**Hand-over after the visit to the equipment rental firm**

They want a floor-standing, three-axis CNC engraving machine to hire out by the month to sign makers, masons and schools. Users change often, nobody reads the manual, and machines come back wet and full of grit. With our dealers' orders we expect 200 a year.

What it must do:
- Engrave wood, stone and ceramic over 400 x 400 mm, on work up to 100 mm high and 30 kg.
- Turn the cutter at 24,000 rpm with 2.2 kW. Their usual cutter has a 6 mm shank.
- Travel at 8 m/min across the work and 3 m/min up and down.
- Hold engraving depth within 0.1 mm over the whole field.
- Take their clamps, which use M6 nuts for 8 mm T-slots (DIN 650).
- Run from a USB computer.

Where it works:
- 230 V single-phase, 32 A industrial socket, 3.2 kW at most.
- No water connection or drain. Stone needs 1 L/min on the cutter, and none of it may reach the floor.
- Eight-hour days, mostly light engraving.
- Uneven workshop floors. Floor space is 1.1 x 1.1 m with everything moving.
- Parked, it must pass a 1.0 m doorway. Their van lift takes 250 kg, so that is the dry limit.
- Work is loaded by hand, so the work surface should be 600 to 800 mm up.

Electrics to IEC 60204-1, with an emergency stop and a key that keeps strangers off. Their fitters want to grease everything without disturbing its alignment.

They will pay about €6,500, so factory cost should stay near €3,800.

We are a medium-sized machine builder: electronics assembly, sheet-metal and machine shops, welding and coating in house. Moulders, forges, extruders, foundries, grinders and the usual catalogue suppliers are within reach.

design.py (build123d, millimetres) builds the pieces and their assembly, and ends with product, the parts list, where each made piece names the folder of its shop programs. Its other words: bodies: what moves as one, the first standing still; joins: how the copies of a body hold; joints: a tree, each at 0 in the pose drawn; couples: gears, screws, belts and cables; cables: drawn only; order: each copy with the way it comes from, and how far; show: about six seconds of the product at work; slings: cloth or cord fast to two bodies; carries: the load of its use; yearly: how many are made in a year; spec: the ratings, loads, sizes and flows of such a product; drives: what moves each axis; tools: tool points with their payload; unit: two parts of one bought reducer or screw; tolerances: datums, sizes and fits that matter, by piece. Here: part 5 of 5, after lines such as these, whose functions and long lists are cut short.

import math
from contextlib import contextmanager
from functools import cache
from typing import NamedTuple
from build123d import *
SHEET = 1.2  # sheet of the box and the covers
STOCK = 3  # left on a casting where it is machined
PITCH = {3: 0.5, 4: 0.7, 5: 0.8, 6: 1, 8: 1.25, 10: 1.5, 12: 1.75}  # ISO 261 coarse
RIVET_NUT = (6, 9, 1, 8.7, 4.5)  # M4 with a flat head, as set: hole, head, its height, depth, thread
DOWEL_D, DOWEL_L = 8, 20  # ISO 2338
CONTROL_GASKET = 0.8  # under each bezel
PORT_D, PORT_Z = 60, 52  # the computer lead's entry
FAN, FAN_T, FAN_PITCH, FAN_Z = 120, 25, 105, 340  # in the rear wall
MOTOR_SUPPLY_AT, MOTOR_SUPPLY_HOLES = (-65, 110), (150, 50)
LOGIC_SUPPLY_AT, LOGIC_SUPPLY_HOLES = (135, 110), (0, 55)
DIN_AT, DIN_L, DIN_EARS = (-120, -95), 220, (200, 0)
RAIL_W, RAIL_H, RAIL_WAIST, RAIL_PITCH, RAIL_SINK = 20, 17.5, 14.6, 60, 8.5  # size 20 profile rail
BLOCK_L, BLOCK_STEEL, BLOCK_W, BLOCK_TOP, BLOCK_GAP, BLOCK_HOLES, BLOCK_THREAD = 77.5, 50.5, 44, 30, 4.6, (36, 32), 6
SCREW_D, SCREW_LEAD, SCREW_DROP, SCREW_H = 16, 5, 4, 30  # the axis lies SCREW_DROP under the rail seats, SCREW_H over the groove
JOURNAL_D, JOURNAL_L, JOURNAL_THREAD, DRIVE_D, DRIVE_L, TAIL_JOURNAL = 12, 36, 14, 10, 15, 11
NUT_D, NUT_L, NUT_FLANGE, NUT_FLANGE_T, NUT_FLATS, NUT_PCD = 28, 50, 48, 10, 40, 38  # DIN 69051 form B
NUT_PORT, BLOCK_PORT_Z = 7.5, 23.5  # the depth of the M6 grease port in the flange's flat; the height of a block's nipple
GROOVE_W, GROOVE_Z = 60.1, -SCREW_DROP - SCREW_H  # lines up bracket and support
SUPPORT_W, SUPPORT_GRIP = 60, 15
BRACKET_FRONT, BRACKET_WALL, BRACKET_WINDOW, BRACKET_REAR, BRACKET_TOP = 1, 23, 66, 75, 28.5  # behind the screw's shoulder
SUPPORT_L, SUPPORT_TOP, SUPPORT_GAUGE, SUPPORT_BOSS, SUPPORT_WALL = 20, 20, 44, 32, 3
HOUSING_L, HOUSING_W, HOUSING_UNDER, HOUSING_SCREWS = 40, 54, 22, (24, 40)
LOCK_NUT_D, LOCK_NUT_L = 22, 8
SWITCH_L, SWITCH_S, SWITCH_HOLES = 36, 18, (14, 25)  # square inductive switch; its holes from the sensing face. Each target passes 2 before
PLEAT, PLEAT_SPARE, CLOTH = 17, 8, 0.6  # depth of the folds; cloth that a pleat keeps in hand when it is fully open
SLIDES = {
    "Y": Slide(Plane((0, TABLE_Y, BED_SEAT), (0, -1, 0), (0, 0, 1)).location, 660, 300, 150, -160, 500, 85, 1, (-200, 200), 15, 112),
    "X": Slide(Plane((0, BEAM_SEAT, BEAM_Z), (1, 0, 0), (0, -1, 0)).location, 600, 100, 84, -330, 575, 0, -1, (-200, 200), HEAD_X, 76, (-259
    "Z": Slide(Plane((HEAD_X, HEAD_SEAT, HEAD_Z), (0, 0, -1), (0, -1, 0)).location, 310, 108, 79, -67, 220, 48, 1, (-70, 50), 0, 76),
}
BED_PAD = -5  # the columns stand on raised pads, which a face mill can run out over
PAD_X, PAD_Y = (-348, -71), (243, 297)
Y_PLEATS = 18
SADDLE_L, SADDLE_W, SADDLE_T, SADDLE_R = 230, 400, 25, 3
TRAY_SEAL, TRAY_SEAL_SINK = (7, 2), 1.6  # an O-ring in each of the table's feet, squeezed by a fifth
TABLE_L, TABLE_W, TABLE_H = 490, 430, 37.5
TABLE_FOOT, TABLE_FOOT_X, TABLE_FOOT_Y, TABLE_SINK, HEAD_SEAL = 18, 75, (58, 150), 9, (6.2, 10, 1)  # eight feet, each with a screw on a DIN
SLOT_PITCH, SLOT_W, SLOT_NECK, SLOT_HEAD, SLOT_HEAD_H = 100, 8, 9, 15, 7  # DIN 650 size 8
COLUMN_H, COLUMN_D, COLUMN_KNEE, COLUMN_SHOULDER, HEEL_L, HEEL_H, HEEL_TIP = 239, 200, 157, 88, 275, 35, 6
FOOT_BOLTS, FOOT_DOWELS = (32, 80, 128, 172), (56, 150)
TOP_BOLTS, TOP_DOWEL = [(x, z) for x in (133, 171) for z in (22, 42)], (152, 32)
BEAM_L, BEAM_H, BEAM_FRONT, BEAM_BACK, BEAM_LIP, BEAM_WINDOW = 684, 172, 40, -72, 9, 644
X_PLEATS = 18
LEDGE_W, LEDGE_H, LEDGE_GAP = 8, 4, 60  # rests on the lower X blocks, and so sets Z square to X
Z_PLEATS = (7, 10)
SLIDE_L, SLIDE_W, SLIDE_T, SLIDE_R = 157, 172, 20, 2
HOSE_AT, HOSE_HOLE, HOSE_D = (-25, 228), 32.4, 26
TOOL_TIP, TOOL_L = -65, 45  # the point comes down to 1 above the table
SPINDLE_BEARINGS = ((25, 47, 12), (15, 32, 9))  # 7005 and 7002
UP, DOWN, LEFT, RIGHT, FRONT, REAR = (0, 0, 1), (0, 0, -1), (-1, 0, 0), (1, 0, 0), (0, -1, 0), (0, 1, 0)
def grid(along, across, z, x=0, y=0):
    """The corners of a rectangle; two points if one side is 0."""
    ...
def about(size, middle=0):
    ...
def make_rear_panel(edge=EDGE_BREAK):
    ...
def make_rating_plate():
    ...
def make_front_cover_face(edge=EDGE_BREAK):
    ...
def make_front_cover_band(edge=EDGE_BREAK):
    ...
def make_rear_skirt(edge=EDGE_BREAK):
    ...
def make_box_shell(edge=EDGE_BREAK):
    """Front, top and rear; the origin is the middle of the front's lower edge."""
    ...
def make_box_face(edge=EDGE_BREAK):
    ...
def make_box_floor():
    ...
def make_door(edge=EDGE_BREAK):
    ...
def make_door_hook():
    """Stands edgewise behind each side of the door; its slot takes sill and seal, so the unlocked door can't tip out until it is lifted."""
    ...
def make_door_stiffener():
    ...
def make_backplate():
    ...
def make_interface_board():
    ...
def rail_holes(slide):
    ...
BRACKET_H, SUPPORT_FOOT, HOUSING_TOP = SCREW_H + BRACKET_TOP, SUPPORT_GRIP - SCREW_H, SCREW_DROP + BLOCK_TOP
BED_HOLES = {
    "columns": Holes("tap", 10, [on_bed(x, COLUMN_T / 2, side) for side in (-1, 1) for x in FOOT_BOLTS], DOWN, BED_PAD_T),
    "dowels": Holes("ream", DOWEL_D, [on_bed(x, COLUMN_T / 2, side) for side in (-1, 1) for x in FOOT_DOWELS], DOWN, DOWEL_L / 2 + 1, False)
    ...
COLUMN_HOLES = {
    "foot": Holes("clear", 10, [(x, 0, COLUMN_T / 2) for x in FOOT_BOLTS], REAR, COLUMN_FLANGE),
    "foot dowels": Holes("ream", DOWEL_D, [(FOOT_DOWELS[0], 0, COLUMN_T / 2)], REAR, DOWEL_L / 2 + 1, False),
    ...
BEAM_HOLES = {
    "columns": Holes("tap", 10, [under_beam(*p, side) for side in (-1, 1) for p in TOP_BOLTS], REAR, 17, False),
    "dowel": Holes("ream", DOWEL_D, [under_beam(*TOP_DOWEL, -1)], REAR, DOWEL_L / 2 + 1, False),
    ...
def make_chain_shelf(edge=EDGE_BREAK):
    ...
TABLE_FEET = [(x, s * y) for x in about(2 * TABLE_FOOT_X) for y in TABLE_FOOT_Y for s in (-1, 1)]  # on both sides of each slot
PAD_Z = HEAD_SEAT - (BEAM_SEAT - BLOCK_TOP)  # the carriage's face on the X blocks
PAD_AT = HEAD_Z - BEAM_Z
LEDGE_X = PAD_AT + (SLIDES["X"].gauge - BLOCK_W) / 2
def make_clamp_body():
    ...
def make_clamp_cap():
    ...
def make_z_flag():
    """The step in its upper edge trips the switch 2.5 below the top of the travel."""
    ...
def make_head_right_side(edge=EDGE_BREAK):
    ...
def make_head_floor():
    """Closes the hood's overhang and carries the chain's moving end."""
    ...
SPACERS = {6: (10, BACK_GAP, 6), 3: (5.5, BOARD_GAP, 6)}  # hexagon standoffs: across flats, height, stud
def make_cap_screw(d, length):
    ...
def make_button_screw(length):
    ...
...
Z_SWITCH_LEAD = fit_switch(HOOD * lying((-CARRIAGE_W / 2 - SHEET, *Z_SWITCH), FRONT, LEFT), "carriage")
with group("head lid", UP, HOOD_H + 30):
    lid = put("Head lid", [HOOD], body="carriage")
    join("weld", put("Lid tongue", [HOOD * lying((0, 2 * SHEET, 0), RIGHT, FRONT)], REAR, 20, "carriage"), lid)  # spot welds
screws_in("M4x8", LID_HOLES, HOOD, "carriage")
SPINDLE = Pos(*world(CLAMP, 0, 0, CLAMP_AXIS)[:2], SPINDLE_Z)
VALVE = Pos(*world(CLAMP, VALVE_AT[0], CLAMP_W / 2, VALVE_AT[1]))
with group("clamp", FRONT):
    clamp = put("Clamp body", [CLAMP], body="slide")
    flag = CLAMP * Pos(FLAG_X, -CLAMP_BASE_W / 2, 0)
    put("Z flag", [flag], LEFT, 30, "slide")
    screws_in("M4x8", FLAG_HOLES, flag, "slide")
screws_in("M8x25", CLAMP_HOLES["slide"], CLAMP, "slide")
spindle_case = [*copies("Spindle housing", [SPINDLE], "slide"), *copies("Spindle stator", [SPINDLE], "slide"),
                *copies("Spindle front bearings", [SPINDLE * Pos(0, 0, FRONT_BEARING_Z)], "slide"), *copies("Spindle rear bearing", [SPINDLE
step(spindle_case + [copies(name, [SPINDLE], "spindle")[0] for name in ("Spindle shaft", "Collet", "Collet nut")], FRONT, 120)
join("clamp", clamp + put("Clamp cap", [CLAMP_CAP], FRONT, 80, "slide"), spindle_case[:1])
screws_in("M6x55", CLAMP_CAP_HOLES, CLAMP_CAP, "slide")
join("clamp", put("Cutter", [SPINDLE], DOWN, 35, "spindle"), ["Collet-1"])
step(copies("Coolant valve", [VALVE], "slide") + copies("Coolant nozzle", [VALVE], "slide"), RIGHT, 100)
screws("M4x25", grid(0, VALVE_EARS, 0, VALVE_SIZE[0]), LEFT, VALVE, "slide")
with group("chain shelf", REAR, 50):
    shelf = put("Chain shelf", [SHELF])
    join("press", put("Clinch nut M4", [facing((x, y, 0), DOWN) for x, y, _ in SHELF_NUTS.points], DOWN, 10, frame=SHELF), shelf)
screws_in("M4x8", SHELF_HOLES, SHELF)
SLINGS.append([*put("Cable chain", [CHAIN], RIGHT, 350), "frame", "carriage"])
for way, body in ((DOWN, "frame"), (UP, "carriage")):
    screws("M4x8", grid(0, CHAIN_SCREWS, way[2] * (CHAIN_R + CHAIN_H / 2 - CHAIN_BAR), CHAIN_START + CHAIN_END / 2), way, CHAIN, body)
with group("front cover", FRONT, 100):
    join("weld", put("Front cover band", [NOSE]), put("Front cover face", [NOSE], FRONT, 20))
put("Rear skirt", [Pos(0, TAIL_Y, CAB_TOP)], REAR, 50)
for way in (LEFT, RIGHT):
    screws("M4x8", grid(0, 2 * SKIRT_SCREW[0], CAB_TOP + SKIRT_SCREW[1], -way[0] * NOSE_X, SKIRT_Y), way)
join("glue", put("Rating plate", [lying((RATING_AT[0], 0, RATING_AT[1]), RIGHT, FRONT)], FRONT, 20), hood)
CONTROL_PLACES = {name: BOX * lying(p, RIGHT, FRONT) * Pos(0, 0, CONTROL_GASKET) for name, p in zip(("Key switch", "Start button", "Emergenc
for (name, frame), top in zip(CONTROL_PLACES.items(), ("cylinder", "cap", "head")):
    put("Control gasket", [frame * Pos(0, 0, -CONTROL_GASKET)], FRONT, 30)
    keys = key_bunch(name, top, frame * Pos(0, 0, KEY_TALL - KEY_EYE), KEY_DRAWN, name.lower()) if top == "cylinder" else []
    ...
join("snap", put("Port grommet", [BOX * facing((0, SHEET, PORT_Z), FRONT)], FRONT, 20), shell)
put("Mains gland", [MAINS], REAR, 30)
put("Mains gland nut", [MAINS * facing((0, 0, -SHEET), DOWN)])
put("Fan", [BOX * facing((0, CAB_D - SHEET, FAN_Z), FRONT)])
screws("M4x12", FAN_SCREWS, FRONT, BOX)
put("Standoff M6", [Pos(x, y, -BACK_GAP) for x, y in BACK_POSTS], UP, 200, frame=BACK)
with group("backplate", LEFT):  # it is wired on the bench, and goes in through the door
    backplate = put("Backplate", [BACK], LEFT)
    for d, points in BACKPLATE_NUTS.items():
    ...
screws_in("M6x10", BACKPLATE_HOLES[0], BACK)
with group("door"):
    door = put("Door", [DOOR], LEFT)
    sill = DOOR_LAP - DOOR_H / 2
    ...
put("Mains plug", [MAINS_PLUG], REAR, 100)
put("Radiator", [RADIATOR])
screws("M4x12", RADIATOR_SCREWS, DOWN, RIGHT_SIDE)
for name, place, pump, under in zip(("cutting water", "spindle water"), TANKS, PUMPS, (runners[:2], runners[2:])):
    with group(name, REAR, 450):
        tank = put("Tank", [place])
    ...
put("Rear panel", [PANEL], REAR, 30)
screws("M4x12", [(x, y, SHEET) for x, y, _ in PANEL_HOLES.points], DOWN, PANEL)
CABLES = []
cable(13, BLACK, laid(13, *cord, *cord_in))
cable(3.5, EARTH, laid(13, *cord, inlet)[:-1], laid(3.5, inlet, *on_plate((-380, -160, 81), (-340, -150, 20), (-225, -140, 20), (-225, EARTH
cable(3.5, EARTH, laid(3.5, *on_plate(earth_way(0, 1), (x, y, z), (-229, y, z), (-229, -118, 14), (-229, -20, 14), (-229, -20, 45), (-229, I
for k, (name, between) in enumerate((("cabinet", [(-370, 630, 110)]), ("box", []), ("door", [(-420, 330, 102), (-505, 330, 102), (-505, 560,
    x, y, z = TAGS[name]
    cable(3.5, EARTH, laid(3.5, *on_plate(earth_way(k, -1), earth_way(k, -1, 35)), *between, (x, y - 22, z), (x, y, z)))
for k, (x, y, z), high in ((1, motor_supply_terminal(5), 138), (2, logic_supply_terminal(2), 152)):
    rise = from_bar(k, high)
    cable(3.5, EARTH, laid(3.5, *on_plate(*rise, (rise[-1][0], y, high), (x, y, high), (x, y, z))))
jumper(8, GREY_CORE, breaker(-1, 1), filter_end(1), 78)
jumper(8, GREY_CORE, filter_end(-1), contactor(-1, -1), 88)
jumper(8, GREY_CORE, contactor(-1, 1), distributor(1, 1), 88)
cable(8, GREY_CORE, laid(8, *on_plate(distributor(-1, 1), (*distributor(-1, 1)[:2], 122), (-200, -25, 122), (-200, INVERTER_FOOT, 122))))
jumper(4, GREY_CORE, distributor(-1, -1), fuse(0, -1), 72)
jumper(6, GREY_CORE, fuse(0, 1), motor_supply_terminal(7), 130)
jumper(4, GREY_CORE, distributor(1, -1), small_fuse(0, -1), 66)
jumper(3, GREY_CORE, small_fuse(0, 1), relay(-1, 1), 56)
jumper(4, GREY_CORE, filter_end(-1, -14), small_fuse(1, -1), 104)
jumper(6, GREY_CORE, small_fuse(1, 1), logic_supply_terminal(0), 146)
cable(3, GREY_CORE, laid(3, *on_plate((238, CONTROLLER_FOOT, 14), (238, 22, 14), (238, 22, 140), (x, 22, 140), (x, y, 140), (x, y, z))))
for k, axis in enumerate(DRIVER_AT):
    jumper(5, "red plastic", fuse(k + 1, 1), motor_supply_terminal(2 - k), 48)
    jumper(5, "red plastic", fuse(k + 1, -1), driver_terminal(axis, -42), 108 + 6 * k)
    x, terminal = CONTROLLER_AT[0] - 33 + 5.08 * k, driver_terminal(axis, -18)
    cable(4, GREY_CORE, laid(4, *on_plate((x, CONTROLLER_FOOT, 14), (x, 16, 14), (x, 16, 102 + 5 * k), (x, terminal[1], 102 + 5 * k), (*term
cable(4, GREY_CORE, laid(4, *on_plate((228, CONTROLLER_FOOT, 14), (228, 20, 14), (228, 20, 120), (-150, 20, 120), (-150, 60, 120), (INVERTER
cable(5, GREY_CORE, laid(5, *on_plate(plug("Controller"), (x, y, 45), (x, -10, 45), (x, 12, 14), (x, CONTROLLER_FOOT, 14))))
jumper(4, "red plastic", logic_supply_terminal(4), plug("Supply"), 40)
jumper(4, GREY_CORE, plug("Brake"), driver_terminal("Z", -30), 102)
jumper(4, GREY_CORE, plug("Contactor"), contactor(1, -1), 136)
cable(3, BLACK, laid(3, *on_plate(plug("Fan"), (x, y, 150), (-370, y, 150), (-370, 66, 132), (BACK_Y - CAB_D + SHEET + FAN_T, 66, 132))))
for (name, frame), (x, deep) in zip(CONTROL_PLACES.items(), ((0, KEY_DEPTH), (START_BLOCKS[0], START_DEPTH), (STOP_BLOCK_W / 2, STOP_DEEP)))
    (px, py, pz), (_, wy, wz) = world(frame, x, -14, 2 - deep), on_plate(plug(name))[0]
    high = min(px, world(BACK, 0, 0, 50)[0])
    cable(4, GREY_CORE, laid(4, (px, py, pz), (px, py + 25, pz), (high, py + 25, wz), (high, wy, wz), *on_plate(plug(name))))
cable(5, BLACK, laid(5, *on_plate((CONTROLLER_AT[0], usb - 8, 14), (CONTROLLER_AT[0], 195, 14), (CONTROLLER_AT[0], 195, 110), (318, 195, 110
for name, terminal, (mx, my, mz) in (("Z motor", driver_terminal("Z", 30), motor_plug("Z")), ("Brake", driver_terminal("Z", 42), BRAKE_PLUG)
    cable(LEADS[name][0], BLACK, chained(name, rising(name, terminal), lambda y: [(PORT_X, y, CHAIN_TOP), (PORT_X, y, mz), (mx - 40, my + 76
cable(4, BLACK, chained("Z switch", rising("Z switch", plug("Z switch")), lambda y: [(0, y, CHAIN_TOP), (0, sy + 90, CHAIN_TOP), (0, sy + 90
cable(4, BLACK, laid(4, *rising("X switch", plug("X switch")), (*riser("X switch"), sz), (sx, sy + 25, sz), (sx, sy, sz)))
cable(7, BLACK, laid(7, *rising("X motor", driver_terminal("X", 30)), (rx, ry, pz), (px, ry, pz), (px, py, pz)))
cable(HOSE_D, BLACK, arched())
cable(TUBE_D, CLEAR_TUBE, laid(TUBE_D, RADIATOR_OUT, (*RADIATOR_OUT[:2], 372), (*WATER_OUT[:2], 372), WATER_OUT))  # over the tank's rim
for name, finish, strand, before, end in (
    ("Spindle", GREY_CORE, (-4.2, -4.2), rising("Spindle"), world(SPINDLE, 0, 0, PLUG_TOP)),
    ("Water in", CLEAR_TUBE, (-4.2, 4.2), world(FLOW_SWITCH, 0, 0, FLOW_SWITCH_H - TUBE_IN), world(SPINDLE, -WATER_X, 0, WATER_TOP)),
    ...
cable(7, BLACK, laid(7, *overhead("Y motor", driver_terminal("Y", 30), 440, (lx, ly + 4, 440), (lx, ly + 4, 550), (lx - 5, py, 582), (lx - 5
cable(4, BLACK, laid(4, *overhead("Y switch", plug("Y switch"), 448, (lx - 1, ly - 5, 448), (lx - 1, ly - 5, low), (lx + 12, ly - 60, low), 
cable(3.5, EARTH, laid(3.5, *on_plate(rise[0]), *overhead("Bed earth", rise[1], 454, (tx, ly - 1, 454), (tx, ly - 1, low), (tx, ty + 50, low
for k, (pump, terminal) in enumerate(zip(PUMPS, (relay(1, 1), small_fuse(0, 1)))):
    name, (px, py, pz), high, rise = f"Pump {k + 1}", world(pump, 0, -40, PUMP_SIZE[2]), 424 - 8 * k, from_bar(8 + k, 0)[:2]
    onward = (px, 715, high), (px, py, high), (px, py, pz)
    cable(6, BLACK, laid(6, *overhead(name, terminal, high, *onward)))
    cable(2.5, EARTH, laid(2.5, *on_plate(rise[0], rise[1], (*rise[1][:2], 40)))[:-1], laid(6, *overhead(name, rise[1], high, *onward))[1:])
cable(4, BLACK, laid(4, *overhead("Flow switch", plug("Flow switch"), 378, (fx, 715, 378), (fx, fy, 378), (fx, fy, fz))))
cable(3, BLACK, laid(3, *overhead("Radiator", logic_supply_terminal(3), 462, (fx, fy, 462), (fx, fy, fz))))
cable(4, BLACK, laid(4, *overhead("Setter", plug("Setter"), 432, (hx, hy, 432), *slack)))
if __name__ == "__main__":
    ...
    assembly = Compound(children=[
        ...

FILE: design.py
        PLACES["Head right side"][0] * make_head_right_side(),  # Head right side-1
        PLACES["Head floor"][0] * make_head_floor(),  # Head floor-1
        PLACES["Hose gland"][0] * make_gland(32, HOSE_D + 1),  # Hose gland-1
        PLACES["Hose gland nut"][0] * make_nut(32, 38, 5),  # Hose gland nut-1
        PLACES["Clamp body"][0] * make_clamp_body(),  # Clamp body-1
        PLACES["Z flag"][0] * make_z_flag(),  # Z flag-1
        PLACES["Spindle housing"][0] * make_spindle_housing(),  # Spindle housing-1
        PLACES["Spindle stator"][0] * make_spindle_stator(),  # Spindle stator-1
        PLACES["Spindle front bearings"][0] * make_spindle_bearings(SPINDLE_BEARINGS[0], 2),  # Spindle front bearings-1
        PLACES["Spindle rear bearing"][0] * make_spindle_bearings(SPINDLE_BEARINGS[1], 1),  # Spindle rear bearing-1
        PLACES["Spindle shaft"][0] * make_spindle_shaft(),  # Spindle shaft-1
        PLACES["Collet"][0] * make_collet(),  # Collet-1
        PLACES["Collet nut"][0] * make_collet_nut(),  # Collet nut-1
        PLACES["Clamp cap"][0] * make_clamp_cap(),  # Clamp cap-1
        PLACES["Cutter"][0] * make_cutter(),  # Cutter-1
        PLACES["Coolant valve"][0] * make_coolant_valve(),  # Coolant valve-1
        PLACES["Coolant nozzle"][0] * make_coolant_nozzle(),  # Coolant nozzle-1
        PLACES["Chain shelf"][0] * make_chain_shelf(),  # Chain shelf-1
        PLACES["Front cover band"][0] * make_front_cover_band(),  # Front cover band-1
        PLACES["Front cover face"][0] * make_front_cover_face(),  # Front cover face-1
        PLACES["Rear skirt"][0] * make_rear_skirt(),  # Rear skirt-1
        PLACES["Rating plate"][0] * make_rating_plate(),  # Rating plate-1
        *[place * make_standoff(6) for place in PLACES["Standoff M6"]],  # Standoff M6
        PLACES["Backplate"][0] * make_backplate(),  # Backplate-1
        PLACES["Motor supply"][0] * make_motor_supply(),  # Motor supply-1
        PLACES["Logic supply"][0] * make_logic_supply(),  # Logic supply-1
        PLACES["DIN rail"][0] * make_din_rail(),  # DIN rail-1
        PLACES["Breaker"][0] * make_din_unit(BREAKER_SIZE),  # Breaker-1
        PLACES["Contactor"][0] * make_din_unit(CONTACTOR_SIZE),  # Contactor-1
        PLACES["Distribution block"][0] * make_din_unit(DISTRIBUTOR_SIZE),  # Distribution block-1
        PLACES["Pump relay"][0] * make_din_unit(RELAY_SIZE),  # Pump relay-1
        *[place * make_din_unit(FUSE_SIZE) for place in PLACES["Small fuse terminal"]],  # Small fuse terminal
        *[place * make_din_unit(FUSE_SIZE) for place in PLACES["Fuse terminal"]],  # Fuse terminal
        PLACES["Earth bar"][0] * make_earth_bar(),  # Earth bar-1
        PLACES["Mains filter"][0] * make_filter(),  # Mains filter-1
        PLACES["Motion controller"][0] * make_controller(),  # Motion controller-1
        *[place * make_driver() for place in PLACES["Stepper driver"]],  # Stepper driver
        PLACES["Inverter"][0] * make_inverter(),  # Inverter-1
        *[place * make_standoff(3) for place in PLACES["Standoff M3"]],  # Standoff M3
        PLACES["Interface board"][0] * make_interface_board(),  # Interface board-1
        PLACES["Box shell"][0] * make_box_shell(),  # Box shell-1
        PLACES["Box floor"][0] * make_box_floor(),  # Box floor-1
        PLACES["Box face"][0] * make_box_face(),  # Box face-1
        *[place * make_ring(26, 29.5, CONTROL_GASKET) for place in PLACES["Control gasket"]],  # Control gasket
        PLACES["Key switch barrel"][0] * make_key_head(),  # Key switch barrel-1
        PLACES["Key switch cylinder"][0] * make_key_lock(),  # Key switch cylinder-1
        PLACES["Key switch ring"][0] * make_key_ring(),  # Key switch ring-1
        PLACES["Key switch spare key"][0] * make_key(),  # Key switch spare key-1
        PLACES["Key switch nut"][0] * make_key_nut(),  # Key switch nut-1
        PLACES["Key switch contacts"][0] * make_key_contacts(),  # Key switch contacts-1
        PLACES["Start button barrel"][0] * make_start_barrel(),  # Start button barrel-1
        PLACES["Start button cap"][0] * make_start_button(),  # Start button cap-1
        PLACES["Start button nut"][0] * make_start_nut(),  # Start button nut-1
        PLACES["Start button contacts"][0] * make_start_blocks(),  # Start button contacts-1
        PLACES["Emergency stop barrel"][0] * make_stop_body(),  # Emergency stop barrel-1
        PLACES["Emergency stop head"][0] * make_stop_head(),  # Emergency stop head-1
        PLACES["Emergency stop nut"][0] * make_stop_nut(),  # Emergency stop nut-1
        PLACES["Emergency stop contacts"][0] * make_stop_contacts(),  # Emergency stop contacts-1
        PLACES["Port grommet"][0] * make_grommet(PORT_D, 6, SHEET),  # Port grommet-1
        PLACES["Mains gland"][0] * make_gland(25, 14),  # Mains gland-1
        PLACES["Mains gland nut"][0] * make_nut(25, 32, 6),  # Mains gland nut-1
        PLACES["Fan"][0] * make_fan(),  # Fan-1
        PLACES["Door"][0] * make_door(),  # Door-1
        *[place * make_door_hook() for place in PLACES["Door hook"]],  # Door hook
        *[place * make_door_stiffener() for place in PLACES["Door stiffener"]],  # Door stiffener
        PLACES["Door seal"][0] * make_door_seal(),  # Door seal-1
        PLACES["Door lock barrel"][0] * make_lock_barrel(),  # Door lock barrel-1
        PLACES["Door lock key"][0] * make_key(),  # Door lock key-1
        PLACES["Door lock ring"][0] * make_key_ring(),  # Door lock ring-1
        PLACES["Door lock spare key"][0] * make_key(),  # Door lock spare key-1
        PLACES["Door lock nut"][0] * make_nut(LOCK_D, 22, 3),  # Door lock nut-1
        PLACES["Door lock cam"][0] * make_lock_cam(),  # Door lock cam-1
        PLACES["Mains plug"][0] * make_mains_plug(),  # Mains plug-1
        *[place * make_tank() for place in PLACES["Tank"]],  # Tank
        *[place * make_pump() for place in PLACES["Pump"]],  # Pump
        PLACES["Strainer"][0] * make_strainer(),  # Strainer-1
        PLACES["Hose nipple"][0] * make_hose_nipple(),  # Hose nipple-1
        PLACES["Flow switch"][0] * make_flow_switch(),  # Flow switch-1
        PLACES["Radiator"][0] * make_radiator(),  # Radiator-1
        PLACES["Rear panel"][0] * make_rear_panel(),  # Rear panel-1
        *[place * make_cap_screw(12, 80) for place in PLACES["Screw M12x80"]],  # Screw M12x80
        *[place * make_cap_screw(10, 35) for place in PLACES["Screw M10x35"]],  # Screw M10x35
        *[place * make_cap_screw(5, 20) for place in PLACES["Screw M5x20"]],  # Screw M5x20
        *[place * make_button_screw(12) for place in PLACES["Screw M4x12, nylon patch"]],  # Screw M4x12, nylon patch
        *[place * make_cap_screw(5, 16) for place in PLACES["Screw M5x16"]],  # Screw M5x16
        *[place * make_cap_screw(5, 25) for place in PLACES["Screw M5x25"]],  # Screw M5x25
        *[place * make_cap_screw(3, 25) for place in PLACES["Screw M3x25"]],  # Screw M3x25
        *[place * make_button_screw(8) for place in PLACES["Screw M4x8, nylon patch"]],  # Screw M4x8, nylon patch
        PLACES["Screw M8x35"][0] * make_cap_screw(8, 35),  # Screw M8x35-1
        *[place * make_cap_screw(6, 45) for place in PLACES["Screw M6x45, stainless"]],  # Screw M6x45, stainless
        *[place * make_button_screw(8) for place in PLACES["Screw M4x8, nylon patch, stainless"]],  # Screw M4x8, nylon patch, stainless
        PLACES["Screw M8x12"][0] * make_cap_screw(8, 12),  # Screw M8x12-1
        *[place * make_cap_screw(8, 25) for place in PLACES["Screw M8x25"]],  # Screw M8x25
        *[place * make_cap_screw(6, 55) for place in PLACES["Screw M6x55"]],  # Screw M6x55
        *[place * make_cap_screw(4, 25) for place in PLACES["Screw M4x25"]],  # Screw M4x25
        *[place * make_button_screw(6) for place in PLACES["Screw M4x6, nylon patch"]],  # Screw M4x6, nylon patch
        *[place * make_cap_screw(3, 6) for place in PLACES["Screw M3x6"]],  # Screw M3x6
        *[place * make_cap_screw(6, 10) for place in PLACES["Screw M6x10"]],  # Screw M6x10
    ])


def made(material, finish):
    return {"material": material, "finish": finish}


def bought(name, material, finish, grams, threads=()):
    return {"bought": name, "material": material, "finish": finish, "grams": grams, **({"threads": list(threads)} if threads else {})}


def pleated(pleats):
    return f"{pleats} pleats {PLEAT} deep, opens to {pleats * (2 * PLEAT - PLEAT_SPARE)}"


def thread(male, d, pitch, z0, z1, x=0, y=0):
    return {"male": male, "d": d, "pitch": pitch, "from": [x, y, z0], "to": [x, y, z1]}


def bored(mouth, way, position=0.06):
    return {"at": [m + 5 * w for m, w in zip(mouth, way)], "size": "H7", "position": position}


def faced(point, place):
    return {"at": list(point), "place": place}


def toleranced(datums, *features):
    return {"general": "ISO 2768-mK", "datums": [list(point) for point in datums], "features": list(features)}


WAY_BAND = {"Y": 0.035, "X": 0.025, "Z": 0.025}  # plus or minus; size 20 guides with light preload bear 0.026 of height for each 100 between their rails
GROOVE_BAND = 0.035


def guide_way(axis, *features):
    """A slide's base: the second rail's seat and the groove are held to the first rail's seat and shoulder."""
    slide, band = SLIDES[axis], WAY_BAND[axis]
    x, y = rail_holes(slide)[1] + RAIL_PITCH / 2, slide.gauge / 2
    groove = [faced((slide.shoulder + 20, 0, GROOVE_Z), GROOVE_BAND), *[faced((slide.shoulder + 20, side, GROOVE_Z + STOCK / 2), GROOVE_BAND) for side in about(GROOVE_W)]]
    return toleranced([(x, -y, 0), (x, -y - RAIL_W / 2, STOCK / 2)], faced((x, y, 0), band), faced((x, y + RAIL_W / 2, STOCK / 2), band), *groove, *features)

def column_way(hand):
    """Both columns are faced to one height, within 0.05."""
    row = lambda key: [(x, y, hand * z) for x, y, z in COLUMN_HOLES[key].points][0]
    return toleranced([(FOOT_DOWELS[0] + 12, 0, hand * 10)], bored(row("foot dowels"), REAR), bored(row("top dowel"), FRONT), faced((TOP_DOWEL[0], COLUMN_H, hand * 10), 0.025))


WHITE, GREY = "#e6e4ea paint", "#666b75 paint"
MADE = {
    **dict.fromkeys(("Sole", "Foot", "Post", "Cross rail", "Side rail", "Bearer", "Bed pad"), made("mild steel S235", WHITE)),
    **dict.fromkeys(("Tank runner", "Tank stop", "Cabinet left side", "Cabinet right side", "Cabinet hood", "Rear panel", "Side skirt", "Rear skirt", "Front cover band",
                     "Front cover face", "Box shell", "Box floor", "Box face", "Door", "Door hook", "Door stiffener", "Motor cover band", "Motor cover front", "Motor cover back",
                     "End cover band", "End cover front", "End cover back", "Head roof", "Head left side", "Head right side", "Head floor", "Head lid", "Lid strip", "Lid tongue",
                     "Chain shelf"), made("steel DC01", WHITE)),
    **dict.fromkeys(("Y bellows plate", "Z bellows plate", "Z bottom plate", "Saddle apron"), made("steel DC01", "black paint")),
    **dict.fromkeys(("Bed", "Left column", "Right column"), made("cast iron", GREY)),
    **dict.fromkeys(("Motor bracket", "Bearing cap", "End support"), made("aluminium 6061-T6", "black anodised aluminium")),
    **dict.fromkeys(("Nut housing", "Saddle", "Carriage"), made("aluminium 6061-T6", "aluminium")),
    **dict.fromkeys(("Clamp body", "Clamp cap"), made("aluminium 6061-T6", WHITE)),
    **dict.fromkeys(("Tray", "Tray end", "Tray rear end", "Tray spout", "Gutter", "Gutter end", "Down pipe"), made("stainless steel 304", "stainless steel")),
    "Beam": made("cast iron", WHITE),
    "Z slide": made("aluminium 6061-T6", "#5a5a60 paint"),
    "Table": made("aluminium 6061-T6", "grey anodised aluminium"),
    "Bearing sleeve": made("steel C45", "blackened steel"),
    "Z flag": made("steel DC01", "zinc steel"),
    "Backplate": made("galvanised steel DX51D", "zinc steel"),
    "Rating plate": made("aluminium 5052-H32", "grey anodised aluminium"),
    "Interface board": made("FR4", "green plastic"),
}
PIECES = {name: {"folder": name.lower().replace(" ", "_"), **entry} for name, entry in MADE.items()}
for name in PLACES:
    if name.startswith("Screw"):
        size = name.split(",")[0].split()[1]
        PIECES[name] = {"bought": f"ISO7380 {size}"} if size in BUTTON_SCREWS else {"bought": f"ISO4762 {size}", "finish": "blackened steel"}
        if name.endswith("stainless"):
            PIECES[name] |= {"material": "stainless steel 304", "finish": "stainless steel"}
    elif name.startswith("Clinch"):
        PIECES[name] = {"bought": f"CLINCH {name.split()[2]}"}
grease_port = {"male": False, "d": 6, "pitch": PITCH[6], "from": [0, NUT_FLATS / 2, -NUT_FLANGE_T / 2], "to": [0, NUT_FLATS / 2 - NUT_PORT, -NUT_FLANGE_T / 2]}
for axis, slide in SLIDES.items():
    guide = f"profile rail and carriage 20, standard, {slide.rail} long, 17.8 kN, with grease nipple"
    screw = f"ball screw 16 x 5 with flanged nut, 13.5 kN, cut to {slide.thread} of thread, with machined ends"
    motor = {"Y": "NEMA stepper motor 23, 56 x 112, D shaft 8, 3 N m, 4.2 A, with plug", "X": "NEMA stepper motor 23, 56 x 76, D shaft 8, 1.9 N m, 3 A, with plug",
             "Z": "NEMA stepper motor 23, 56 x 76, D shaft 8, 1.9 N m, 3 A, with power-off brake 24 V 1 N m, with plugs"}[axis]
    PIECES |= {
        f"{axis} rail": bought(guide, "bearing steel", "ground steel", round(2.21 * slide.rail)),
        f"{axis} block": bought(guide, "bearing steel", "ground steel", 300, [thread(False, 5, PITCH[5], z, z - BLOCK_THREAD, x, y) for x, y, z in grid(*BLOCK_HOLES, BLOCK_TOP)]),
        f"{axis} ball screw": bought(screw, "bearing steel", "bright steel", round(1.46 * slide.thread + 40), [thread(True, JOURNAL_D, 1, -JOURNAL_L, JOURNAL_THREAD - JOURNAL_L)]),
        f"{axis} ball nut": bought(screw, "bearing steel", "grey steel", 220, [grease_port]),
        f"{axis} motor flange": bought(motor, "die-cast aluminium", "aluminium", 50),
        f"{axis} motor stator": bought(motor, "laminated steel", "black paint", round(9.5 * slide.motor)),
        f"{axis} motor rotor": bought(motor, "steel", "ground steel", round(4.3 * slide.motor)),
    }
PIECES["Z motor brake"] = bought(motor, "steel", "black paint", 380)
KEY_NAME, START_NAME = "panel key switch 22 mm, 2 positions, maintained, 1 NO, with two keys", "industrial push button 22 mm, momentary, raised, 1 NO"
STOP_NAME = "emergency stop button 22 mm, 40 mm head, twist release, 2 NC"
SPINDLE_NAME = "water-cooled spindle motor 80 x 213, 2.2 kW, 220 V, 8 A, 400 Hz, 24000 rpm, with ER20 collet"
COUPLING_NAME, NOZZLE_NAME = "jaw coupling 25 x 30 with clamp hubs, bores 8 and 10, 5 N m", "segmented coolant hose 1/4 inch with push-in valve and nozzle"
COCK_NAME, LOCK_NAME = "mini ball valve G1/4 with hose tail and lock nut", "cam lock 19 x 16, cranked and stepped cam 35, with two keys"
MAINS_NAME, HOSE_NAME = "nylon cable gland M25 x 1.5 with lock nut, for a cord of 13 mm", "conduit gland M32 x 1.5 for corrugated hose 26 x 22"
FIXED_NAME = "angular contact ball bearing 7001, 12 x 28 x 8, sealed, one of a matched pair, back to back (DB), light preload"  # the lock nut sets it
LEVELLER_NAME = "levelling foot M12 x 50, base 50, 450 kg"
PIECES |= {
    "Key switch barrel": bought(KEY_NAME, "pa6", "chrome", 12, [thread(True, 22, 1.5, -2, -16)]),
    "Key switch cylinder": bought(KEY_NAME, "zinc alloy", "chrome", 24),
    **{f"{lock} {part}": bought(name, material, "nickel", grams) for lock, name in (("Key switch", KEY_NAME), ("Door lock", LOCK_NAME))
       for part, material, grams in (("ring", "spring steel", 0.6), ("spare key", "brass", 8))},
    "Door lock key": bought(LOCK_NAME, "brass", "nickel", 8),
    "Key switch nut": bought(KEY_NAME, "pa6", "grey plastic", 2.5, [thread(False, 22, 1.5, -2, -6.87)]),
    "Key switch contacts": bought(KEY_NAME, "pa6", "grey plastic", 20),
    "Start button barrel": bought(START_NAME, "pa66", "chrome", 12, [thread(True, 22, 1.5, -1, -14)]),
    "Start button cap": bought(START_NAME, "pc", "#1d7a4a plastic", 2.5),
    "Start button nut": bought(START_NAME, "pa66", "grey plastic", 3, [thread(False, 22, 1.5, -2, -7)]),
    "Start button contacts": bought(START_NAME, "pa66", "grey plastic", 19),
    "Emergency stop barrel": bought(STOP_NAME, "pa6", "chrome", 14, [thread(True, 22, 1.5, -13, -0.5)]),
    "Emergency stop head": bought(STOP_NAME, "pa6", "#c8142d plastic", 14),
    "Emergency stop nut": bought(STOP_NAME, "pa6", "grey plastic", 4, [thread(False, 22, 1.5, -8.122, -2.024)]),
    "Emergency stop contacts": bought(STOP_NAME, "pa6", "grey plastic", 28),
    "Dowel": {"bought": f"ISO2338 {DOWEL_D}x{DOWEL_L}"},
    "Floating bearing inner ring": {"bought": "BEARING 6000"},
    "Floating bearing outer ring": {"bought": "BEARING 6000"},
    "Fixed bearing inner ring": bought(FIXED_NAME, "bearing steel", "ground steel", 7),
    "Fixed bearing outer ring": bought(FIXED_NAME, "bearing steel", "ground steel", 15),
    "Circlip": bought("shaft circlip DIN 471 10 x 1, groove 9.6 x 1.1", "spring steel", "blackened spring steel", 0.4),
    "Lock nut": bought("slotted bearing lock nut M12 x 1, self-locking", "steel", "blackened steel", 14, [thread(False, JOURNAL_D, 1, 0, LOCK_NUT_L)]),
    "Coupling screw hub": bought(COUPLING_NAME, "aluminium", "aluminium", 15),
    "Coupling motor hub": bought(COUPLING_NAME, "aluminium", "aluminium", 16),
    "Coupling spider": bought(COUPLING_NAME, "polyurethane", "red plastic", 2),
    "Buffer": bought("ball screw buffer ring 29 x 18 x 14, polyurethane 90 Shore A", "polyurethane", "black rubber", 7),
    "Y target": bought("steel spacer sleeve 20 x 8.4 x 25", "zinc steel", "zinc steel", 50),
    "Leveller nut": {"bought": "ISO4032 M12"},
    "Leveller lock nut": {"bought": "ISO4032 M12"},
    "Leveller stud": bought(LEVELLER_NAME, "zinc steel", "zinc steel", 71.7, [thread(True, LEVELLER_M, LEVELLER_PITCH, 0, LEVELLER_STUD)]),
    "Leveller base": bought(LEVELLER_NAME, "pa6", "black plastic", 12.3),
    "Bed shim": bought("laminated peel shim 13 x 30 x 2, layers of 0.05", "stainless steel", "stainless steel", 9),
    "Angled grease nipple": bought("grease nipple DIN 71412 C, M6 x 1, 90 degrees", "zinc steel", "zinc steel", 8, [thread(True, 6, PITCH[6], -NIPPLE_THREAD, 0)]),
    "Flush grease nipple": bought("grease nipple DIN 3405 A, M6 x 1", "zinc steel", "zinc steel", 2, [thread(True, 6, PITCH[6], -NIPPLE_THREAD, 0)]),
    "Grease plug": bought("blanking plug for a 12 mm hole", "rubber NBR", "black rubber", 1.3),
    "Head seal": bought("flat sealing ring DIN 7603 6.2 x 10 x 1, aluminium", "aluminium", "aluminium", 0.13),
    "Door seal": bought("closed-cell EPDM foam sealing strip 10 x 3, self-adhesive", "foam", "black rubber", 10),
    "Strainer": bought("basket strainer 84 x 84 x 130, mesh 0.15, with bridge", "stainless steel 304", "stainless steel", 260),
    "Switch plug": bought("sensor lead with straight M8 socket, 3 poles", "pbt", "black plastic", 6, [thread(False, 8, 1, 0, SOCKET_L)]),
    "Angled switch plug": bought("sensor lead with angled M8 socket, 3 poles", "pbt", "black plastic", 6, [thread(False, 8, 1, 0, SOCKET_L)]),
    "Rivet nut": bought("steel rivet nut M4 with a flat head, as set in a 2 mm wall", "zinc steel", "zinc steel", 1.4, [thread(False, 4, PITCH[4], RIVET_NUT[4] - RIVET_NUT[3], -RIVET_NUT[3])]),
    "Tray seal": {"bought": f"ORING {TRAY_SEAL[0]}x{TRAY_SEAL[1]}", "material": "rubber NBR"},
    "Drain seal": bought("flat sealing ring DIN 7603 14 x 18 x 1.5, copper", "copper", "copper", 1.3),
    "Home switch": bought("inductive proximity home switch 18 x 18 x 36, 5 mm, NPN, 24 V, M8 connector", "pbt", "#7d8a80 plastic", 25,
                          [{"male": True, "d": 8, "pitch": 1, "from": [-SWITCH_L, 0, SWITCH_S / 2], "to": [-SWITCH_L - SOCKET_L, 0, SWITCH_S / 2]}]),
    "Tool setter": bought("tool setter, touch plate switch, 24 V", "stainless steel", "black paint", 120),
    "Spindle housing": bought(SPINDLE_NAME, "stainless steel", "stainless steel", 2500),
    "Spindle stator": bought(SPINDLE_NAME, "laminated steel and copper", "copper", 1850),
    "Spindle front bearings": bought(SPINDLE_NAME, "bearing steel", "ground steel", 150),
    "Spindle rear bearing": bought(SPINDLE_NAME, "bearing steel", "ground steel", 30),
    "Spindle shaft": bought(SPINDLE_NAME, "steel", "ground steel", 1040),
    "Collet": bought(SPINDLE_NAME, "spring steel", "ground steel", 35),
    "Collet nut": bought(SPINDLE_NAME, "steel", "blackened steel", 55),
    "Cutter": bought("carbide-tipped engraving cutter 6 x 45, 30 degrees", "tool steel", "ground steel", 8),
    "Coolant valve": bought(NOZZLE_NAME, "brass", "nickel", 80),
    "Coolant nozzle": bought(NOZZLE_NAME, "acetal", "#27208a plastic", 30),
    "Drain cock": bought(COCK_NAME, "brass", "chrome", 55, [thread(True, COCK_THREAD, 1.337, -9, 0)]),
    "Drain nut": bought(COCK_NAME, "brass", "chrome", 3.5, [thread(False, COCK_THREAD, 1.337, 0, 4)]),
    "Cable chain": bought("cable drag chain 18 x 56, bend radius 95, with end brackets", "pa6", "black plastic", 520),
    "Hose gland": bought(HOSE_NAME, "pa6", "black plastic", 20, [thread(True, 32, 1.5, -10, 0)]),
    "Hose gland nut": bought(HOSE_NAME, "pa6", "black plastic", 4, [thread(False, 32, 1.5, 0, 5)]),
    "Mains gland": bought(MAINS_NAME, "pa6", "black plastic", 14, [thread(True, 25, 1.5, -10, 0)]),
    "Mains gland nut": bought(MAINS_NAME, "pa6", "black plastic", 3, [thread(False, 25, 1.5, 0, 6)]),
    "Door lock barrel": bought(LOCK_NAME, "zinc die-cast", "chrome", 28, [thread(True, LOCK_D, 1, -LOCK_L, 0)]),
    "Door lock nut": bought(LOCK_NAME, "zinc steel", "zinc steel", 3, [thread(False, LOCK_D, 1, 0, 3)]),
    "Door lock cam": bought(LOCK_NAME, "zinc steel", "zinc steel", 14),
    "Wall grommet": bought("rubber grommet for a 50 mm hole, 50 x 44, 1.5 mm panel", "rubber", "black rubber", 6),
    "Panel grommet": bought("push-in rubber grommet for a 25 mm hole, 25 x 20, 1.5 mm panel", "rubber", "black rubber", 2),
    "Setter grommet": bought("push-in rubber grommet for a 16 mm hole, 16 x 10, 1.5 mm panel", "rubber", "black rubber", 1),
    "Riser grommet": bought("push-in rubber grommet for a 36 mm hole, 36 x 32, 1.5 mm panel", "rubber", "black rubber", 3),
    "Cover grommet": bought("rubber grommet for a 16 mm hole, 16 x 10, 1.2 mm panel", "rubber", "black rubber", 1),
    "Port grommet": bought("rubber membrane grommet for a 60 mm hole, 1.2 mm panel", "rubber", "black rubber", 20),
    "Tank": bought("water tank 14 L, translucent HDPE", "hdpe", "white plastic", 700),
    "Pump": bought("submersible water pump 230 V 40 W, 3 m head, G1/2 outlet", "abs", "black plastic", 650, [thread(True, PUMP_THREAD, 1.814, PUMP_SIZE[2], PUMP_SIZE[2] + 14, 0, PUMP_OUTLET)]),
    "Control gasket": bought("sealing gasket for a 22 mm control, 0.8 thick", "rubber NBR", "black rubber", 0.15),
    "Radiator": bought("water radiator 396 x 120 x 52 with three fans 120 x 120 x 25, 24 V 3 W each, 25 W/K, push-in sockets for 8 mm tube", "aluminium", "black paint", 1600,
                       [thread(False, 4, PITCH[4], 0, -15, x, y) for x, y, _ in grid(2 * FAN + FAN_PITCH, FAN_PITCH, 0)]),
    "Hose nipple": bought("push-in hose nipple G1/2 female for 8 mm tube", "brass", "brass", 35, [thread(False, PUMP_THREAD, 1.814, 0, 14)]),
    "Flow switch": bought("water flow switch G1/2 with push-in outlet for 8 mm tube, closes at 0.5 L/min, reed contact, 24 V", "pa6", "black plastic", 45, [thread(False, PUMP_THREAD, 1.814, 0, 14)]),
    "Inverter": bought("frequency inverter (VFD) 2.2 kW, 230 V single-phase in, 10 A, 400 Hz", "abs", "#33363b plastic", 1300),
    "Motor supply": bought("switch-mode power supply, 230 V in, 48 V 7.3 A out, 350 W", "aluminium", "aluminium", 760, [thread(False, 4, PITCH[4], 0, 5, x, y) for x, y, _ in grid(*MOTOR_SUPPLY_HOLES, 0)]),
    "Logic supply": bought("switch-mode power supply, 230 V in, 24 V 2.2 A out, 50 W", "aluminium", "aluminium", 230, [thread(False, 3, PITCH[3], 0, 5, x, y) for x, y, _ in grid(*LOGIC_SUPPLY_HOLES, 0)]),
    "Motion controller": bought("USB motion controller, 4 axes, 24 V, 0-10 V spindle output, coolant output", "aluminium", "#24408c paint", 200),
    "Stepper driver": bought("stepper driver, 20 to 50 V, 5.6 A, with brake output 24 V 0.5 A", "aluminium", "black paint", 280),
    "Mains filter": bought("mains filter 250 V 30 A", "steel", "zinc steel", 200),
    "DIN rail": bought(f"DIN rail 35 x 7.5, {DIN_L} long", "steel", "zinc steel", 75),
    "Breaker": bought("circuit breaker with residual current trip, 2 poles, C25 A, 30 mA type F, 230 V, DIN rail clip", "pa6", "white plastic", 220),
    "Contactor": bought("contactor 32 A, 230 V, with holding contact, coil 24 V DC with suppressor, DIN rail clip", "pa6", "grey plastic", 360),
    "Fuse terminal": bought("fuse terminal with fuse T5 A, DIN rail clip", "pa6", "grey plastic", 18),
    "Small fuse terminal": bought("fuse terminal with fuse T1.6 A, DIN rail clip", "pa6", "grey plastic", 18),
    "Distribution block": bought("distribution terminal block, live and neutral, 41 A, one way in and five out on each, DIN rail clip", "pa6", "grey plastic", 70),
    "Pump relay": bought("relay 230 V 6 A, coil 24 V DC with diode, in its socket, DIN rail clip", "pa6", "grey plastic", 60),
    "Fan": bought("axial fan 120 x 120 x 25, 24 V 3 W, with filter mat", "pbt", "black plastic", 150, [thread(False, 4, PITCH[4], 0, FAN_T, x, y) for x, y, _ in grid(FAN_PITCH, FAN_PITCH, 0)]),
    "Mains plug": bought("mains plug IEC 60309, 230 V 32 A, with earth, on a cord of 3 x 4 mm2", "pa6", "#24509c plastic", 190),
    "Toothed washer": bought("toothed lock washer DIN 6797 A4.3", "spring steel", "zinc steel", 0.1),
    "Earth stud": bought("weld stud M4 x 10, ISO 13918 PT, steel 4.8, copper plated", "mild steel S235", "copper plated steel", 0.9, [thread(True, 4, PITCH[4], 2, STUD_L)]),
    "Stud washer": {"bought": "ISO7089 M6"},
    "Earth nut": {"bought": "ISO4032 M4"},
    "Earth bar": bought(f"brass earth terminal bar, {EARTH_WAYS} ways, for wires to 6 mm2", "brass", "brass", 110),
    "Earth tag": bought("ring terminal M4 for the earth wire, 4 mm2", "copper", "tin", 1),
    **{f"Standoff M{d}": bought(f"hexagon standoff M{d} x {high}, male and female", "brass", "brass", d * d / 4, [thread(True, d, PITCH[d], -stud, 0), thread(False, d, PITCH[d], high, 2)])
       for d, (_, high, stud) in SPACERS.items()},
    **{f"Y bellows {end}": bought(f"pleated way bellows, arched, 400 x 62, {pleated(Y_PLEATS)}, {end}", "fabric", "black fabric", 150) for end in Y_BELLOWS},
    **{f"X bellows {end}": bought(f"pleated way bellows, flat, 150 wide, {pleated(X_PLEATS)}, {end}", "fabric", "black fabric", 55) for end in X_BELLOWS},
    **{f"Z bellows {end}": bought(f"pleated way bellows, arched, 172 x 43, {pleated(pleats)}, {end}", "fabric", "black fabric", 38) for end, pleats in zip(Z_BELLOWS, Z_PLEATS)},
}

MOVES = {"Y": "table", "X": "carriage", "Z": "slide"}
SIGN = {"Y": -1, "X": 1, "Z": -1}  # the joints count along the machine's own x, y and z
THRUST = {"Y": (1100, 1700), "X": (700, 1050), "Z": (700, 1050)}  # N: a third and a half of the holding torque through a 5 mm lead at 90%
RAPID = {"Y": 133, "X": 133, "Z": 50}  # mm a second
TIP = world(SPINDLE, 0, 0, TOOL_TIP)

product = {
    "name": "CNC engraving machine",
    "yearly": 200,
    "pieces": PIECES,
    "bodies": BODIES,
    "joins": JOINS,
    "joints": [
        *[{"name": axis, "type": "slide", "on": drive["base"], "moves": MOVES[axis], "at": drive["at"], "axis": [SIGN[axis] * v + 0 for v in drive["way"]],
           "range": sorted(SIGN[axis] * (end - SLIDES[axis].pose) for end in SLIDES[axis].travel)} for axis, drive in DRIVES.items()],
        *[{"name": f"{axis} screw", "type": "hinge", "on": drive["base"], "moves": f"{axis} screw", "at": drive["at"], "axis": [SIGN[axis] * v + 0 for v in drive["way"]]} for axis, drive in DRIVES.items()],
        {"name": "spindle", "type": "hinge", "on": "slide", "moves": "spindle", "at": TIP, "axis": DOWN},
        {"name": "key", "type": "hinge", "on": "frame", "moves": "key switch", "at": world(CONTROL_PLACES["Key switch"], 0, 0, 0), "axis": FRONT, "range": [-90, 0]},
        {"name": "start", "type": "slide", "on": "frame", "moves": "start button", "at": world(CONTROL_PLACES["Start button"], 0, 0, START_BEZEL_H), "axis": REAR, "range": [0, START_TRAVEL]},
        {"name": "stop", "type": "slide", "on": "frame", "moves": "emergency stop", "at": world(CONTROL_PLACES["Emergency stop"], 0, 0, STOP_RISE), "axis": REAR, "range": [0, STOP_TRAVEL]},  # it latches, and a twist lets it go
    ],
    "couples": [{"follows": f"{axis} screw", "drive": axis, "ratio": -360 / SCREW_LEAD, "between": drive["screw"], "unit": True} for axis, drive in DRIVES.items()],
    "drives": [
        *[{"joint": axis, "by": drive["motor"], "rated": THRUST[axis][0], "peak": THRUST[axis][1], "speed": RAPID[axis], "brake": axis == "Z"} for axis, drive in DRIVES.items()],
        {"joint": "spindle", "by": ["Spindle stator-1", "Spindle shaft-1"], "rated": 0.88, "peak": 1.3, "speed": 24000 * 6},
    ],
    "tools": [{"on": "Cutter-1", "at": TIP, "payload_kg": 0.1}, {"on": "Table-1", "at": world(TABLE, 0, 0, TABLE_H), "payload_kg": 30}],
    "slings": SLINGS,
    # 230 V, 22 A at the spindle's rated load: 32 A plug, cord of 4 mm2, C25 breaker, 30 A filter; then the 24 V supply on a T1.6 A fuse, and the 32 A contactor.
    # Behind the contactor, from the distribution block: the inverter, the 48 V supply on a T5 A fuse, and the pumps on a T1.6 A fuse.
    # The spindle's pump runs with the contactor. The cutting water's pump hangs on the relay, which the controller's coolant output closes (M8, M9).
    # Earth: the cord's core has its own screw on the bare backplate. The earth bar there has a way each for inverter, both supplies, cabinet, box, door, bed and both pumps; the spindle's core ends on the inverter.
    # 48 V 7.3 A: supply, three T5 A fuses, three 5.6 A drivers; a four-core cable from each to the Y (4.2 A), X (3 A) and Z (3 A) motors.
    # 0 to 220 V, 10 A, 400 Hz: inverter, screened four-core cable through riser, chain and arch to the spindle (8 A); speed and run come from the controller.
    # 24 V 2.2 A: supply, interface board (2 A fuse); from its plugs the controller, the fan, the three home switches, the tool setter and the flow switch, each on its own lead.
    # The radiator's three fans, 9 W together, hang on the 24 V supply itself.
    # Stop circuit, 24 V: key switch, emergency stop and start button in series feed the contactor's coil, which holds itself; the stop's second contact tells the controller.
    # Z brake, 24 V 0.25 A: from the coil's line through the Z driver's brake output, so it opens only once the motor holds, and closes with the stop.
    # Step, direction and enable: a lead from the controller to each driver. A USB lead goes to the port in the box's front.
    "cables": CABLES,
    "order": ORDER,
    "show": [
        {"move": {"X": -190, "Y": 130, "Z": 50, "spindle": 360}, "seconds": 1.4},
        {"move": {"Z": -44, "spindle": 1440}, "seconds": 0.8},
        {"move": {"X": 10, "spindle": 2880}, "seconds": 1.2, "steady": True},
        {"move": {"Y": -130, "spindle": 4320}, "seconds": 1.3, "steady": True},
        {"move": {"X": -190, "Y": 130, "spindle": 5760}, "seconds": 1.4, "steady": True},
        {"move": {"Z": 50, "spindle": 6480}, "seconds": 0.7},
        {"move": {"X": 0, "Y": 0, "Z": 0, "spindle": 7200}, "seconds": 1.2},
    ],
    "carries": [{"on": ["Table-1"], "newtons": 300}],

    "spec": {"size": [960, 890, 1350], "grams": 197000, "volts": 230, "watts": 3200,
             "flows": [{"of": "water", "bar": 0.3, "in": world(VALVE, VALVE_SIZE[0] / 2, 0, VALVE_BARB - TUBE_IN - 2), "out": world(VALVE, *(NOZZLE_JOINTS[-1] * 0.9 + NOZZLE_JOINTS[-2] * 0.1)), "bore": 2}]},
    # A screw lies within 0.055 of its nut's height: the groove's band, and 0.01 each for bracket or support and housing. Sideways the nut housing is tightened last, next to the bracket.
    "tolerances": {
        "Bed": guide_way("Y", *[bored(p, DOWN) for p in BED_HOLES["dowels"].points], *[faced((sum(PAD_X) / 2, s * (PAD_Y[0] + 10), BED_PAD), 0.04) for s in (-1, 1)]),
        "Beam": guide_way("X", bored(BEAM_HOLES["dowel"].points[0], REAR), faced((0, -BEAM_H / 2, 0), 0.03)),
        "Carriage": guide_way("Z", faced((PAD_AT, 40, PAD_Z), WAY_BAND["Z"]), faced((LEDGE_X, LEDGE_GAP, PAD_Z - LEDGE_H / 2), WAY_BAND["Z"])),
        "Left column": column_way(1),
        "Right column": column_way(-1),
        "Motor bracket": toleranced([(-BRACKET_WINDOW, 0, -SCREW_H), (-BRACKET_WINDOW, -SUPPORT_W / 2, -SCREW_H / 2)], faced((-BRACKET_WINDOW, SUPPORT_W / 2, -SCREW_H / 2), 0.02),
                              bored((-BRACKET_FRONT, 0, 0), LEFT, 0.02), bored((-BRACKET_REAR, 0, 0), RIGHT, 0.05)),
        "End support": toleranced([(0, 0, -SCREW_H), (0, -SUPPORT_W / 2, SUPPORT_FOOT - 5)], faced((0, SUPPORT_W / 2, SUPPORT_FOOT - 5), 0.02), bored((SUPPORT_L / 2, 0, 0), LEFT, 0.02)),
        "Nut housing": toleranced([(0, 0, HOUSING_TOP)], bored((-HOUSING_L / 2, 0, 0), RIGHT, 0.02)),
        "Saddle": toleranced([(0, 0, 0)], faced((0, 0, SADDLE_T), 0.02)),
        "Z slide": toleranced([(0, 0, 0)], faced((0, 0, SLIDE_T), 0.02)),
        "Table": toleranced([(TABLE_FEET[0][0] + TABLE_FOOT / 2 - 2, TABLE_FEET[0][1], 0)], faced((0, SLOT_PITCH / 2, TABLE_H), 0.03)),
    },
}
